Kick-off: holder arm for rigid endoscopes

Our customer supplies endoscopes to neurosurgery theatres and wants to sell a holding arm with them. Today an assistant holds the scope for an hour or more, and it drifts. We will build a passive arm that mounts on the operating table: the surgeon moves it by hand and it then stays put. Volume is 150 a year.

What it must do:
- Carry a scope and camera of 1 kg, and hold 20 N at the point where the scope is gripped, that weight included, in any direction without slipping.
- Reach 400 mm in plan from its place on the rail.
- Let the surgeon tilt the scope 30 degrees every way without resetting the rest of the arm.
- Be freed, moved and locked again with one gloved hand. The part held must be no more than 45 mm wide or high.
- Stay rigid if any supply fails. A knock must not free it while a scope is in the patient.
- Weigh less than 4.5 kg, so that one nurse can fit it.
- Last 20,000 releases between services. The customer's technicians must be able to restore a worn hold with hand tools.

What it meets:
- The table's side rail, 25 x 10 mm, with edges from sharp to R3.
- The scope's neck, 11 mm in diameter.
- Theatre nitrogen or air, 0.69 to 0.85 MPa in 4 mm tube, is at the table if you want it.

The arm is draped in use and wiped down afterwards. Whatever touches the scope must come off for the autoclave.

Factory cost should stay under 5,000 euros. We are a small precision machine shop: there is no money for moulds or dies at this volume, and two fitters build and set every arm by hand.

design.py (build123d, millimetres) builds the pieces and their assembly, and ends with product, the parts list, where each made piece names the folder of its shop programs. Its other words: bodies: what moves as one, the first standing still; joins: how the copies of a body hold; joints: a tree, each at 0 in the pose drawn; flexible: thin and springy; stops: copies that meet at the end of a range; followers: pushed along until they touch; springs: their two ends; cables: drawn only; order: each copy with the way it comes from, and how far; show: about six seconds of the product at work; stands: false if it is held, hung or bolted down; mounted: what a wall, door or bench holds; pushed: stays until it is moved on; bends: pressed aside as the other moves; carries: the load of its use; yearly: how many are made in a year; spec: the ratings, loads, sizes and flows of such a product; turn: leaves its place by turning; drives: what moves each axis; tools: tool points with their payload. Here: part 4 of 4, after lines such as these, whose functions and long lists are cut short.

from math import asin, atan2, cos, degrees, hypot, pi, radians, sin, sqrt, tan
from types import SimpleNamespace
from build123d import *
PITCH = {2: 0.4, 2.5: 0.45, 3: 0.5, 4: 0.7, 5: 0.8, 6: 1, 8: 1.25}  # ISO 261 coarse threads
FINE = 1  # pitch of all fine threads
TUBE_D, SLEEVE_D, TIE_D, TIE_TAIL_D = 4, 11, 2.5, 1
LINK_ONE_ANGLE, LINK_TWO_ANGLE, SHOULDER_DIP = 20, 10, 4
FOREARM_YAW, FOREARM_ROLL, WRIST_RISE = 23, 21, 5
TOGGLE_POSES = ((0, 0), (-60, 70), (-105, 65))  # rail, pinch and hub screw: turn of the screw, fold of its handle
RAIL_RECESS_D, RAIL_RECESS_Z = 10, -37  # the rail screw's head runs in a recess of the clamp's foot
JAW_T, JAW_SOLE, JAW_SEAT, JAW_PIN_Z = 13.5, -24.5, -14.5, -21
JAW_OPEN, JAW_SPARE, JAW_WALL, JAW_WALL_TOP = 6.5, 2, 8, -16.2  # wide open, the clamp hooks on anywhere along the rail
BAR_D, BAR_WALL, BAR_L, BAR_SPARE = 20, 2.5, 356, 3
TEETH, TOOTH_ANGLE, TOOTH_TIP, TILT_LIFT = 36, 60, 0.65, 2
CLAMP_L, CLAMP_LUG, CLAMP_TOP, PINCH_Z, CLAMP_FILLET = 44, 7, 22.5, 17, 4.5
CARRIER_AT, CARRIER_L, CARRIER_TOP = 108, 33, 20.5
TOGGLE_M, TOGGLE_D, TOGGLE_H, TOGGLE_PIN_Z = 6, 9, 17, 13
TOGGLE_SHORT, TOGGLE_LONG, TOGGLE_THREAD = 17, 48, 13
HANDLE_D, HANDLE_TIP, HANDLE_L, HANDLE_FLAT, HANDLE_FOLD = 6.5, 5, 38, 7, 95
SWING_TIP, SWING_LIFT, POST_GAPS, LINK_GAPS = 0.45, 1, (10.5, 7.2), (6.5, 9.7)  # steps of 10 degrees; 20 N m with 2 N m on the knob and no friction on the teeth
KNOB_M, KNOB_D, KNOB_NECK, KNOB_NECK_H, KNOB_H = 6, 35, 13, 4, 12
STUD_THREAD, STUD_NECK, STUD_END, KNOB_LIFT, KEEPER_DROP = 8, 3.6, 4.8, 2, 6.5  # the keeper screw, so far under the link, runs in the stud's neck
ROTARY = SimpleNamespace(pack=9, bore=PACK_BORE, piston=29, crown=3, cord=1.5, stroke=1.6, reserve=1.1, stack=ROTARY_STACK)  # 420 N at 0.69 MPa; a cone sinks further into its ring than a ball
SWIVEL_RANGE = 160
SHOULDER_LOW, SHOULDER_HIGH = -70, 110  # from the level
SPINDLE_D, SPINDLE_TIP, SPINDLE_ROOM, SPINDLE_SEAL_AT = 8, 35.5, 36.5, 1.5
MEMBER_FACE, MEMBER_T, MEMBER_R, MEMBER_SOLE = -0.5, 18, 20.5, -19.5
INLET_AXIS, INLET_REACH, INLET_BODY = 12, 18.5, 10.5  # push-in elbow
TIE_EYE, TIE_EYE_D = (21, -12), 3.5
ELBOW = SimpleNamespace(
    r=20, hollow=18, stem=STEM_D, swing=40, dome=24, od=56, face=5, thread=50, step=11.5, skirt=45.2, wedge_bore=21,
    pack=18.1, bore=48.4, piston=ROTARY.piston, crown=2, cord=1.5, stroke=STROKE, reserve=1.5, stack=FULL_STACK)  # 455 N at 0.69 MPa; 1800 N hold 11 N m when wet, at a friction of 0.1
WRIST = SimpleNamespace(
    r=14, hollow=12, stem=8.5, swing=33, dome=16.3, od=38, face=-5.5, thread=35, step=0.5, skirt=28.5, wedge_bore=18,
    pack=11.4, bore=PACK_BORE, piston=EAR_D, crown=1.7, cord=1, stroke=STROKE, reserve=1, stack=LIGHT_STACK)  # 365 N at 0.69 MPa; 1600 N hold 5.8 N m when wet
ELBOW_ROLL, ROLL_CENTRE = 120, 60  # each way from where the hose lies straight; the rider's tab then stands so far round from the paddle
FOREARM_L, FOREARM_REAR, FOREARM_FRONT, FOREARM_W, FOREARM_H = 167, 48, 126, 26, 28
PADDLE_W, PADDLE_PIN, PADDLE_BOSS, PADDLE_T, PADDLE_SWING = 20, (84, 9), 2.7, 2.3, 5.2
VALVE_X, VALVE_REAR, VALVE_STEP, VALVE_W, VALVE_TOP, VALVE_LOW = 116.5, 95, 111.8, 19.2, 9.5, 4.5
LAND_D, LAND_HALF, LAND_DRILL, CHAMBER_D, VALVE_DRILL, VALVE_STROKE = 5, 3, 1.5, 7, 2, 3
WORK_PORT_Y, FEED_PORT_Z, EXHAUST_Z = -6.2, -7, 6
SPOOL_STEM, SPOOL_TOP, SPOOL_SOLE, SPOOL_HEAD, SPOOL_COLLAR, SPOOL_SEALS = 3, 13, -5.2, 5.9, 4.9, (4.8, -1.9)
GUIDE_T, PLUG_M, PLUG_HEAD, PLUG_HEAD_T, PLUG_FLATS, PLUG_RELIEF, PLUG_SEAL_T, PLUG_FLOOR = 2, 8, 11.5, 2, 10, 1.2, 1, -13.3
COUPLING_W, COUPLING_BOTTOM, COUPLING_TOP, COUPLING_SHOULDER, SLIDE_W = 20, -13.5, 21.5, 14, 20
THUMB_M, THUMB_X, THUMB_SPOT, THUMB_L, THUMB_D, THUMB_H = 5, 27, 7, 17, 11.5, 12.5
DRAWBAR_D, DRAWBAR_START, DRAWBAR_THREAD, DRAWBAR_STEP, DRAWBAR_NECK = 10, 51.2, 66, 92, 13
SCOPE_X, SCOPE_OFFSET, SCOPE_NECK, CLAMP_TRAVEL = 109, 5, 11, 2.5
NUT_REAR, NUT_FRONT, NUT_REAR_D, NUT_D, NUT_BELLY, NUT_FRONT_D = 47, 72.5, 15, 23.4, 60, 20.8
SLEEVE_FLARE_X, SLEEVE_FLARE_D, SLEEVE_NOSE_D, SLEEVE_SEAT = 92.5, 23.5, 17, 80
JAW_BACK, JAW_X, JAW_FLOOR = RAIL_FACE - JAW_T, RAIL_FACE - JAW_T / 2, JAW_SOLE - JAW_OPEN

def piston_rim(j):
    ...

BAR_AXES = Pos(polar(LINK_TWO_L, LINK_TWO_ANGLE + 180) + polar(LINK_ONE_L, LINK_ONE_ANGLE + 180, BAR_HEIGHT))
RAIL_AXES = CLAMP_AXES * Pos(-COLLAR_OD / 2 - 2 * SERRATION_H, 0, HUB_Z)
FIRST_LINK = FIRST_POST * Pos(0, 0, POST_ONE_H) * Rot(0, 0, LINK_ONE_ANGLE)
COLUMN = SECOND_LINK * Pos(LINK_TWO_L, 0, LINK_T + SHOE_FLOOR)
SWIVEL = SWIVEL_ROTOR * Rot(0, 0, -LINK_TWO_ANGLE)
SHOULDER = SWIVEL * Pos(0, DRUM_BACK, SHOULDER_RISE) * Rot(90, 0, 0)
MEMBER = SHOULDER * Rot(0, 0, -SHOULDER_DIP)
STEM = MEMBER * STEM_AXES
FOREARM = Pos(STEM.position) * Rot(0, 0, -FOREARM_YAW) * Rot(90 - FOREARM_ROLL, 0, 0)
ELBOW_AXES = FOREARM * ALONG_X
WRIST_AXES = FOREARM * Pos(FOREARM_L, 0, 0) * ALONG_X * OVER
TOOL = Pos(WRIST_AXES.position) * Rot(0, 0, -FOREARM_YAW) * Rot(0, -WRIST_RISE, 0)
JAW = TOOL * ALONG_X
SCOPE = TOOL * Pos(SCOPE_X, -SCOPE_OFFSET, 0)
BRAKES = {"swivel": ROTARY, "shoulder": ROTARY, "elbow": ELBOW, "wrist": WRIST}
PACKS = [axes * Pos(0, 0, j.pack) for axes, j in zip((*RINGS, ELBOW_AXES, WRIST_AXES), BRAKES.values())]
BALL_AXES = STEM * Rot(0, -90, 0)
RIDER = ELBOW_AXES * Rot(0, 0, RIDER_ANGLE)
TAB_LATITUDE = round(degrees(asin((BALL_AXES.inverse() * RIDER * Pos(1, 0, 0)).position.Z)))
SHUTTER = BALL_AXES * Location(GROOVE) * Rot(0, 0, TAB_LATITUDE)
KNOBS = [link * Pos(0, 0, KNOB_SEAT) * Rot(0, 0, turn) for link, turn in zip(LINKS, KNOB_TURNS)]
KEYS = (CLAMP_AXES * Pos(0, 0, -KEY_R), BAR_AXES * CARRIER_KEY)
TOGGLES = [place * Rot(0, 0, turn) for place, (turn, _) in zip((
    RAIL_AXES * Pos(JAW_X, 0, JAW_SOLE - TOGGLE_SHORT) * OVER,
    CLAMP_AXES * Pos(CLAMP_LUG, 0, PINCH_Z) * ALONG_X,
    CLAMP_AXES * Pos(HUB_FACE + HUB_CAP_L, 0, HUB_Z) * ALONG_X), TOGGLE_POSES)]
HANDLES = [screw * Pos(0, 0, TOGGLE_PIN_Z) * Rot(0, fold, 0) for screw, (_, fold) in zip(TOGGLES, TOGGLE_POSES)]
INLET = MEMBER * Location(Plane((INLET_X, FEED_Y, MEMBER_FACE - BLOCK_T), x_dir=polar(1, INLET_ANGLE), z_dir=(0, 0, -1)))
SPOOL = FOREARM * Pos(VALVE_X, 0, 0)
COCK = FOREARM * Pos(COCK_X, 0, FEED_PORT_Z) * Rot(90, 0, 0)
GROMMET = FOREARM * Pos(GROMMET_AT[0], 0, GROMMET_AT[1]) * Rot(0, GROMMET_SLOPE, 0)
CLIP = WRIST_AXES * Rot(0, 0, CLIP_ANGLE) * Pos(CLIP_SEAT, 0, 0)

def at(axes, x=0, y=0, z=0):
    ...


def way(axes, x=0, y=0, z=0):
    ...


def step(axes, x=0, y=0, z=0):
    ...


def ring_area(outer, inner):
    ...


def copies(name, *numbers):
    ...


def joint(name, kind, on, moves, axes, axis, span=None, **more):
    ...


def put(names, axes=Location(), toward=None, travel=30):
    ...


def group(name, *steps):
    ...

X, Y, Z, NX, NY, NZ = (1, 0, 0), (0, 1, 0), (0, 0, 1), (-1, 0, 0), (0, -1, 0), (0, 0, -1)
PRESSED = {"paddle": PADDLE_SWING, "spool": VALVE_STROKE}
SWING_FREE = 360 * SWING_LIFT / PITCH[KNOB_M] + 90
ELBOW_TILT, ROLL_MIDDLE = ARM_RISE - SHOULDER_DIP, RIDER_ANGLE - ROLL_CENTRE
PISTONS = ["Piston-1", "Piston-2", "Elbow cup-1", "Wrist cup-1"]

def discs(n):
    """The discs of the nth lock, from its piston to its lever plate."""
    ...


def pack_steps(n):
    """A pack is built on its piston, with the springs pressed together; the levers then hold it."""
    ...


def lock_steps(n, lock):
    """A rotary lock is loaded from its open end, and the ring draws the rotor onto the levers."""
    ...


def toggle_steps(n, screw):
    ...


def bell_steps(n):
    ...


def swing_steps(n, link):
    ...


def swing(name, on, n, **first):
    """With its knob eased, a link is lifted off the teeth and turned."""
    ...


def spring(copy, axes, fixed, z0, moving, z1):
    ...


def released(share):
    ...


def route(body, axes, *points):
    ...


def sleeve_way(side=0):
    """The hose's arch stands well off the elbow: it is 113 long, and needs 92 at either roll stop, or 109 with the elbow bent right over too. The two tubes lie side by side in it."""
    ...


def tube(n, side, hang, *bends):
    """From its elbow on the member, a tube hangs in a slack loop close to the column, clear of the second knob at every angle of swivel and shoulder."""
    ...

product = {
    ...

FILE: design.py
    # Both ball caps, and the set and key screws, go in with medium threadlocker, the gallery plug with thread sealant; they stand as plain threads
    "joins": [[a, b, "press"] for a, b in (
        ("Bar key-1", "Bar clamp-1"), ("First post-1", "Carrier-1"), ("Second post-1", "First link-1"), ("Jaw pin-1", "Rail jaw-1"),
        ("Bell collar-1", "First link-1"), ("Bell collar-2", "Second link-1"), ("Swing bush-1", "Bell collar-1"), ("Swing bush-2", "Bell collar-2"),
        ("Handle pin-1", "Clamp screw-1"), ("Handle pin-2", "Clamp screw-2"), ("Handle pin-3", "Hub screw-1"), ("Bar cap-1", "Bar-1"), ("Bar cap-2", "Bar-1"),
        ("Rotor dowel-1", "Column-1"), ("Rotor dowel-2", "Column-1"), ("Rotor dowel-3", "Upper member-1"), ("Rotor dowel-4", "Upper member-1"),
        ("Stop pin-1", "Upper member-1"), ("Stop pin-2", "Upper member-1"), ("Cock pin-1", "Forearm-1"),
        ("Ring dowel-1", "Swivel housing-1"), ("Ring dowel-2", "Swivel housing-1"), ("Ring dowel-3", "Shoulder housing-1"), ("Ring dowel-4", "Shoulder housing-1"),
        ("Spindle bush-1", "Swivel housing-1"), ("Spindle bush-2", "Shoulder housing-1"), ("Guide pin-1", "Elbow housing-1"), ("Wrist pin-1", "Lever plate-3"),
        ("Plate pin-1", "Lever plate-1"), ("Plate pin-2", "Lever plate-2"), ("Plate pin-3", "Elbow lever plate-1"),
        ("Elbow dowel-1", "Forearm-1"), ("Elbow dowel-2", "Forearm-1"), ("Paddle pin-1", "Forearm-1"), ("Spool guide-1", "Valve block-1"),
        ("Filter-1", "Inlet block-1"), ("Silencer-1", "Valve block-1"), ("Slide stop-1", "Coupling-1"))]
    + [["Carrier-1", "Bar-1", "clamp"]],
    "joints": [
        joint("rail screw", "screw", "table", "rail screw", TOGGLES[0], Z, [360 * z / PITCH[TOGGLE_M] for z in (-JAW_SPARE, JAW_SOLE - RAIL_RECESS_Z + 0.5)], pitch=PITCH[TOGGLE_M], comes_out=True),
        joint("rail jaw", "slide", "table", "rail jaw", RAIL_AXES * Pos(JAW_X, 0, JAW_SOLE), Z, [-JAW_OPEN, JAW_SPARE]),
        joint("hub screw", "screw", "table", "hub screw", TOGGLES[2], Z, [0, 3240], pitch=PITCH[TOGGLE_M], comes_out=True, after={"hub handle": -TOGGLE_POSES[2][1]}),
        joint("bar tilt", "turn-slide", "table", "bar clamp", TOGGLES[2], Z, {"slide": [0, TILT_LIFT], "turn": [-180, 180]}, holds_by=["Rail clamp-1", "Bar clamp-1"],
              after={"hub screw": 360 * TILT_LIFT / PITCH[TOGGLE_M], "bar tilt.slide": TILT_LIFT}),
        joint("pinch screw", "screw", "bar clamp", "pinch screw", TOGGLES[1], Z, [0, 360 * (TOGGLE_SHORT + 1) / PITCH[TOGGLE_M]], pitch=PITCH[TOGGLE_M], comes_out=True, after={"pinch handle": -TOGGLE_POSES[1][1]}),
        *[joint(f"{name} handle", "hinge", f"{name} screw", f"{name} handle", HANDLES[k], Y, [-HANDLE_FOLD - TOGGLE_POSES[k][1], HANDLE_FOLD - TOGGLE_POSES[k][1]],
                holds_by=[f"Toggle handle-{k + 1}", f"Handle pin-{k + 1}"]) for k, name in enumerate(("rail", "pinch", "hub"))],
        joint("bar slide", "slide", "bar clamp", "bar", BAR_AXES, Y, [(CLAMP_L + CARRIER_L) / 2 - CARRIER_AT, BAR_SPARE], holds_by=["Bar clamp-1", "Bar-1"], after={"pinch screw": 360}),
        joint("first knob", "screw", "bar", "first knob", KNOBS[0], Z, [0, 360 * KNOB_LIFT / PITCH[KNOB_M]], pitch=PITCH[KNOB_M]),
        swing("first", "bar", 1, **{"pinch handle": -TOGGLE_POSES[1][1]}),
        joint("second knob", "screw", "first link", "second knob", KNOBS[1], Z, [0, 360 * KNOB_LIFT / PITCH[KNOB_M]], pitch=PITCH[KNOB_M]),
        swing("second", "first link", 2),
        joint("swivel", "hinge", "second link", "turret", SWIVEL, Z, [LINK_TWO_ANGLE - SWIVEL_RANGE, LINK_TWO_ANGLE + SWIVEL_RANGE], holds_by=["Retaining ring-1", "Rotor-1"]),
        joint("swivel brake", "slide", "turret", "swivel piston", PACKS[0] * Pos(0, 0, piston_rim(ROTARY)), NZ, [0, ROTARY.stroke]),
        joint("shoulder", "hinge", "turret", "upper member", SHOULDER, Z, [SHOULDER_DIP + SHOULDER_LOW, SHOULDER_DIP + SHOULDER_HIGH],
              holds_by=["Retaining ring-2", "Rotor-2"]),
        joint("shoulder brake", "slide", "turret", "shoulder piston", PACKS[1] * Pos(0, 0, piston_rim(ROTARY)), NZ, [0, ROTARY.stroke]),
        joint("elbow", "ball", "upper member", "forearm", FOREARM, X, {"tilt": [ELBOW_TILT - ELBOW.swing, ELBOW_TILT + ELBOW.swing], "lean": [-ELBOW.swing, ELBOW.swing],
              "turn": [ROLL_MIDDLE - ELBOW_ROLL, ROLL_MIDDLE + ELBOW_ROLL]}, holds_by=["Elbow wedge-1", "Elbow ball-1"]),
        joint("roll rider", "hinge", "forearm", "roll rider", ELBOW_AXES, Z, [-ROLL_MIDDLE - ELBOW_ROLL, ELBOW_ROLL - ROLL_MIDDLE]),
        joint("ball shutter", "hinge", "upper member", "ball shutter", SHUTTER, Z, [-ELBOW.swing - TAB_LATITUDE, ELBOW.swing - TAB_LATITUDE]),
        joint("elbow brake", "slide", "forearm", "elbow cup", PACKS[2] * Pos(0, 0, piston_rim(ELBOW)), NZ, [0, ELBOW.stroke]),
        joint("paddle", "hinge", "forearm", "paddle", FOREARM * Pos(PADDLE_PIN[0], 0, PADDLE_PIN[1]), Y, [0, PADDLE_SWING]),
        joint("spool", "slide", "forearm", "spool", SPOOL, NZ, [0, VALVE_STROKE]),
        joint("cock", "hinge", "forearm", "cock", COCK, NZ, [0, 90], holds_by=["Cock seal-1", "Valve block-1"]),
        joint("wrist", "ball", "forearm", "coupling", FOREARM * Pos(FOREARM_L, 0, 0), X, {"tilt": [-WRIST_RISE - WRIST.swing, WRIST.swing - WRIST_RISE], "lean": [-WRIST.swing, WRIST.swing], "turn": [-180, 180]}, holds_by=["Wrist wedge-1", "Wrist ball-1"]),
        joint("wrist brake", "slide", "forearm", "wrist cup", PACKS[3] * Pos(0, 0, piston_rim(WRIST)), NZ, [0, WRIST.stroke]),
        joint("thumbscrew", "screw", "coupling", "thumbscrew", TOOL * Pos(THUMB_X, 0, COUPLING_TOP), Z, [0, 6840], pitch=PITCH[THUMB_M], comes_out=True),
        joint("clamp slide", "slide", "coupling", "scope clamp", TOOL * Pos(THUMB_X, 0, 0), NY, [0, COUPLING_W], comes_out=True, holds_by=["Thumbscrew-1", "Clamp shank-1"], after={"thumbscrew": 1800}),
        joint("clamp nut", "screw", "scope clamp", "clamp nut", JAW * Pos(0, 0, NUT_BELLY), Z, [-360 * CLAMP_TRAVEL / FINE, 0], pitch=FINE),
        joint("clamp sleeve", "slide", "scope clamp", "clamp sleeve", JAW * Pos(0, 0, SLEEVE_SEAT), Z, [-CLAMP_TRAVEL, 0]),
    ],
    "stops": [
        {"joint": "swivel", "at": LINK_TWO_ANGLE - SWIVEL_RANGE, "between": ["Column-1", "Retaining ring-1"]},
        {"joint": "swivel", "at": LINK_TWO_ANGLE + SWIVEL_RANGE, "between": ["Column-1", "Retaining ring-1"]},
        {"joint": "shoulder", "at": SHOULDER_DIP + SHOULDER_LOW, "between": ["Stop pin-2", "Retaining ring-2"]},
        {"joint": "shoulder", "at": SHOULDER_DIP + SHOULDER_HIGH, "between": ["Stop pin-1", "Retaining ring-2"]},
        *[{"joint": "roll rider", "at": side * ELBOW_ROLL - ROLL_MIDDLE, "between": ["Roll rider-1", "Elbow wedge-1"]} for side in (1, -1)],
        {"joint": "clamp slide", "at": 0, "between": ["Clamp shank-1", "Slide stop-1"]},
        {"joint": "cock", "at": 0, "between": ["Lock cock-1", "Cock pin-1"]},
        {"joint": "cock", "at": 90, "between": ["Lock cock-1", "Cock pin-1"]},
    ],
    "followers": [{"joint": "spool", "between": ["Spool-1", "Paddle-1"], "toward": -1}, {"joint": "clamp sleeve", "between": ["Nut washer-1", "Clamp nut-1"], "toward": -1},
                  {"joint": "rail jaw", "between": ["Rail jaw-1", "Clamp screw-1"], "toward": -1}, {"joint": "roll rider", "between": ["Roll rider-1", "Elbow ball-1"], "pushed": True},
                  {"joint": "ball shutter", "between": ["Ball shutter-1", "Roll rider-1"], "pushed": True}],
    "bends": [[stack[len(stack) // 2 + k] for k in pair] for stack in map(discs, (1, 2, 3, 4)) for pair in ((-1, 0), (-1, 1), (-2, 0))],
    "springs": [
        spring("Valve spring-1", SPOOL, "forearm", PLUG_FLOOR, "spool", SPOOL_SOLE),
        spring("Clamp spring-1", JAW, "scope clamp", DRAWBAR_STEP, "clamp sleeve", SLEEVE_SEAT),
    ],
    # No electrics. One supply: nitrogen or air at 0.69 to 0.85 MPa, through the supply line, the inlet filter and the feed tube to the lock cock and the paddle's valve.
    # The valve's working port feeds the wrist (through the forearm's nose), the elbow (transfer pipe and hollow bolt), and the shoulder and the swivel (return tube, then the spindles).
    # Letting go of the paddle vents all four inside the forearm: that, or any loss of gas, locks the arm.
    # If the return tube is pinched, the upper member's bleed vents the shoulder and the swivel.
    # The tubes are polyurethane, 4 x 2.5, for 10 bar. The hose's outer sleeve and its white tie stand among the cables
    "cables": [
        {"d": TUBE_D, "finish": "black rubber", "through": route("upper member", INLET, (INLET_REACH - 3, 0, INLET_AXIS, *X), (INLET_REACH + 10, 0, INLET_AXIS, *X))
         + route("table", SWIVEL, (-70.5, 70, 13, -0.6, 0, -0.8), (-85.7, 66, -34.5, 0, 0, -1), (-66, 66, -105.5, 0.45, 0, -0.9), (-3, 66, -192.5, 0.6, 0, -0.8))},
        tube(1, 1, ((-10, 30, 4, 0.1, -0.4, -1), (3, 24.5, -11, 1, 0, 0), (16, 27.5, 2, 0, 0.2, 1), (17, 29.5, 17, 0.2, 0, 1)), (72.5, 4.8, 1.5, 1, 0, -1.1)),
        tube(2, -1, ((-4.5, 28.5, 4, -0.1, -0.6, -1), (5, 20, -8.5, 1, -0.2, 0), (16.5, 21, 3, 0, 0.2, 1), (17.5, 24, 17, 0.3, 0.1, 1)), (73, -4.5, 3.8, 1, -0.3, -0.55)),
        {"d": SLEEVE_D, "finish": "black rubber", "through": sleeve_way()},
        {"d": TIE_D, "finish": "white plastic", "through": route("upper member", MEMBER, (*TIE_EYE, MEMBER_FACE - 6, *Z), (*TIE_EYE, MEMBER_FACE + 1, *Z))
         + route("upper member", SWIVEL, (33, 38.5, 24.5, 1, -0.3, -0.1), (45, 27.5, 26.5, 0.2, -1, 0.1), (36, 16, 26, -1, -0.4, 0.3), (23.5, 16, 36, -0.3, 0.6, 0.6), (22.5, 30, 46, 0, 1, 0.2), (22.8, 45.5, 46, *Y))},
        {"d": TIE_TAIL_D, "finish": "white plastic", "through": route("upper member", MEMBER, (*TIE_EYE, MEMBER_FACE + 1, 0.3, -1, 0.5))
         + route("upper member", SWIVEL, (23.5, 40, 16, 0, -0.2, -1), (18.5, 38, 5, -0.7, 0, -0.7))},
    ],
    "order": [
        toggle_steps(1, "Clamp screw-1"), toggle_steps(2, "Clamp screw-2"), toggle_steps(3, "Hub screw-1"),
        group("bar clamp", put("Bar clamp-1"), put("Bar key-1", BAR_AXES, Y, 40)),
        group("keyed bar", put("Bar-1"), put("Bar key-2", KEYS[1], NZ, 10)),
        group("bar", put("Carrier-1"), put("First post-1", BAR_AXES, Z, 15), put("Post screw-1", BAR_AXES, Y, 15), put("@keyed bar", BAR_AXES, NY, BAR_L),
              put("Carrier screw-1", BAR_AXES, X), put("@bar clamp", BAR_AXES, NY, 60), put("Bar cap-1", BAR_AXES, NY, 15), put("Bar cap-2", BAR_AXES, Y, 15),
              put("@toggle 2", BAR_AXES, X)),
        group("first link", put("First link-1"), *bell_steps(1), put("Second post-1", FIRST_LINK, Z, 15), put("Post screw-2", FIRST_LINK, Y, 10)),
        group("second link", put("Second link-1"), *bell_steps(2)),
        group("column", put("Column-1"), put(copies("Rotor dowel", 1, 2), COLUMN, Z, 10)),
        group("spool", put("Spool-1"), put("Spool seal-2", SPOOL, Z, 20), put("Spool seal-1", SPOOL, Z, 12)),
        group("cock", put("Lock cock-1"), put("Cock seal-1", COCK, NZ, 15), put("Cock clip-1", FOREARM, NZ, 15)),
        group("pipe", put("Transfer pipe-1"), put("Pipe seal-1", FOREARM, NX, 5), put("Pipe seal-2", FOREARM, X, 5)),
        group("valve", put("Valve block-1"), put("Spool guide-1", SPOOL, Z, 10), put("@spool", SPOOL, NZ), put("Valve spring-1", SPOOL, NZ, 15),
              put("Plug seal-1", SPOOL, NZ, 10), put("Valve plug-1", SPOOL, NZ, 15), put(["Gallery plug-1", "Silencer-1"], SPOOL, Y, 10), put("@cock", FOREARM, NY),
              put("Cock seat-1", FOREARM, NX, 10), *[put(f"Hose barb-{n}", SPOOL, NX, 10) for n in (1, 2)], put("@pipe", SPOOL, NX, 15), put("Face seal-4", SPOOL, X, 5)),
        *[pack_steps(n) for n in (1, 2, 3, 4)],
        group("rider", put("Roll rider-1"), put("Ball shutter-1", RIDER, NX, 5)),
        group("elbow ball", put("Elbow ball-1"), {"put": ["@rider"], "path": [step(RIDER, z=-12), step(BALL_AXES, z=35)]}),
        group("wrist housing", put("Wrist housing-1"), put("Key screw-1", FOREARM, Z, 12)),
        group("elbow cap", put("Elbow cap-1"), put("Elbow wiper-1", ELBOW_AXES, Z, 25)),
        group("wrist cap", put("Wrist cap-1"), put("Wrist wiper-1", WRIST_AXES, Z, 15)),
        group("forearm", put("Forearm-1"), put(copies("Elbow dowel", 1, 2), FOREARM, NX, 10), put("Cock pin-1", FOREARM, NY, 10),
              {**put("Paddle-1", FOREARM, (0.37, 0, 0.93), 40), "turn": {"at": at(FOREARM, 108, 0, 20), "axis": way(FOREARM, *NY), "angle": 64}}, put("Paddle pin-1", FOREARM, NY),
              put("@valve", FOREARM, NZ), put(copies("Valve screw", 1, 2), FOREARM, X, 20),
              put("Nose seal-1", FOREARM, X, 5), put("@wrist housing", FOREARM, X, 20), put("Wrist screw-1", FOREARM, X, 50), put("@pack 4", FOREARM, X, 40),
              put("Plate screw-1", FOREARM, Z, 10), put("Shim-3", FOREARM, X, 25), put("Pressure plate-4", FOREARM, X, 25), put("Wrist wedge-1", FOREARM, X, 20), put("Wrist ball-1", FOREARM, X, 25), put("@wrist cap", FOREARM, X, 30),
              put("Coupling-1", TOOL, X, 15), put("Coupling screw-1", TOOL, X, 40), put("Slide stop-1", TOOL, X, 15), put("Drape clip-1", CLIP, X, 10), put("Clip screw-1", CLIP, X, 12),
              put("Elbow housing-1", FOREARM, NX, 10), put("Bolt seal-1", FOREARM, NX, 40), put("Elbow bolt-1", FOREARM, NX, 70), put("Guide pin-1", FOREARM, NX), put("@pack 3", FOREARM, NX, 35),
              put("Elbow shim-1", FOREARM, NX, 20), put("Pressure plate-3", FOREARM, NX, 20), put("Elbow wedge-1", FOREARM, NX, 20), put("@elbow ball", FOREARM, NX, 25), put("@elbow cap", FOREARM, NX, 70),
              put("Hose grommet-1", GROMMET, NX, 10), put("Forearm cover-1", FOREARM, NZ, 10), put(copies("Cover screw", 1, 2, 3, 4), FOREARM, NZ, 10)),
        group("inlet", put("Inlet block-1"), put("Filter-1", MEMBER, X, 5), put("Inlet seal-1", MEMBER, X, 5), put("Inlet elbow-1", MEMBER, NZ, 10)),
        group("member", put("Upper member-1"), put(copies("Rotor dowel", 3, 4) + copies("Stop pin", 1, 2), MEMBER, Z, 12), put(copies("Hose elbow", 1, 2), MEMBER, NY, 10),
              put("@inlet", MEMBER, NX, 10), put(copies("Block screw", 1, 2), MEMBER, NX, 40), put("@forearm", STEM, X, 20), put("Tenon screw-1", STEM, NY, 25)),
        group("swivel housing", put("Swivel housing-1"), put("Turret seal-1", SWIVEL, Z, 5)),
        group("turret", put("Shoulder housing-1"), put("@swivel housing", SWIVEL, NZ), put(copies("Turret screw", 1, 2, 3, 4), SWIVEL, NZ, 40),
              *lock_steps(1, SWIVEL), put("@column", SWIVEL, NZ, 10), put(copies("Column screw", 1, 2, 3, 4), SWIVEL, NZ, 40), *lock_steps(2, SHOULDER),
              put("Face seal-3", SHOULDER, Z, 5), put("Disc cover-1", SHOULDER, Z, 5), put(copies("Disc screw", 1, 2), SHOULDER, Z, 10),
              put("@member", SHOULDER, NZ, 60), put(copies("Member screw", 1, 2, 3, 4), SHOULDER, NZ)),
        group("scope clamp", put("Drawbar-1"),
              {"put": ["Scope-1"], "path": [step(TOOL, -CLAMP_TRAVEL, 0, 0), step(TOOL, 0, -20, 0)]},  # in use the scope goes in last, the same way, with the nut backed off
              put("Clamp spring-1", TOOL, NX, 60), put("Clamp sleeve-1", TOOL, NX, 70), put("Nut washer-1", TOOL, NX, 40),
              put("Clamp nut-1", TOOL, NX, 40), put("Clamp shank-1", TOOL, NX, 15), put("Shank screw-1", TOOL, NX, 40)),
        put("Rail clamp-1"), put("Rail jaw-1", RAIL_AXES, Y, 45), put("Jaw pin-1", RAIL_AXES, NX, 12), put("@toggle 1", RAIL_AXES, NZ, 20),
        put("@bar", RAIL_AXES, X, 15), put("Hub cap-1", RAIL_AXES, X, 10), put("@toggle 3", RAIL_AXES, X, 55),
        *swing_steps(1, "@first link"), *swing_steps(2, "@second link"),
        put("@turret", COLUMN, Y), put("Shoe screw-1", COLUMN, X, 12),
        put("@scope clamp", TOOL, NY), put("Thumbscrew-1", TOOL, Z, 20),
    ],
    "show": [
        {"move": {"first knob": SWING_FREE, "second knob": SWING_FREE}, "seconds": 0.4},
        {"move": {"first swing.slide": SWING_LIFT, "second swing.slide": SWING_LIFT}, "seconds": 0.2},
        {"move": {"first swing.turn": -20, "second swing.turn": 40}, "seconds": 1},
        {"move": {"first swing.slide": 0, "second swing.slide": 0}, "seconds": 0.2},
        {"move": {"first knob": 0, "second knob": 0, **released(1)}, "seconds": 0.5},
        {"move": {"shoulder": 35, "swivel": 25, "elbow.tilt": -15, "elbow.turn": 25, "wrist.tilt": -15}, "seconds": 1.3},
        {"move": {"shoulder": 15, "swivel": -45, "elbow.tilt": 0, "elbow.lean": 20, "elbow.turn": -20, "wrist.tilt": 10, "wrist.lean": -20, "wrist.turn": 35}, "seconds": 1.5},
        {"move": {"shoulder": -6, "elbow.lean": 5, "wrist.tilt": 0, "wrist.turn": 20}, "seconds": 1},
        {"move": released(0), "seconds": 0.4},
    ],
    "drives": [{"joint": name, "by": by, "rated": round(0.69 * area), "peak": round(0.85 * area), "speed": 3} for name, by, area in (  # only the brakes are powered; the arm is led by hand
        (f"{name} brake", [f"{name.capitalize()} housing-1", cup], ring_area(j.piston, SPINDLE_D * (j is ROTARY))) for (name, j), cup in zip(BRAKES.items(), PISTONS))],
    "tools": [{"on": "Drawbar-1", "at": at(SCOPE), "payload_kg": 1}],
    "carries": [{"on": ["Drawbar-1"], "newtons": 20}],
    "stands": False, "mounted": ["Rail clamp-1"],
    "spec": {"grams": 4000, "flows": [  # the mass is an estimate: 3.85 kg for the arm and its table adapter, and the sheath
        {"of": "nitrogen", "bar": 8.5, "in": at(FOREARM, VALVE_REAR - 6, 0, FEED_PORT_Z), "out": at(FOREARM, VALVE_REAR - 6, WORK_PORT_Y, 0),
         "open": PRESSED, "shut": shut, "bore": 0.5} for shut in ({"paddle": 0, "spool": 0}, {**PRESSED, "cock": 90})]},
}
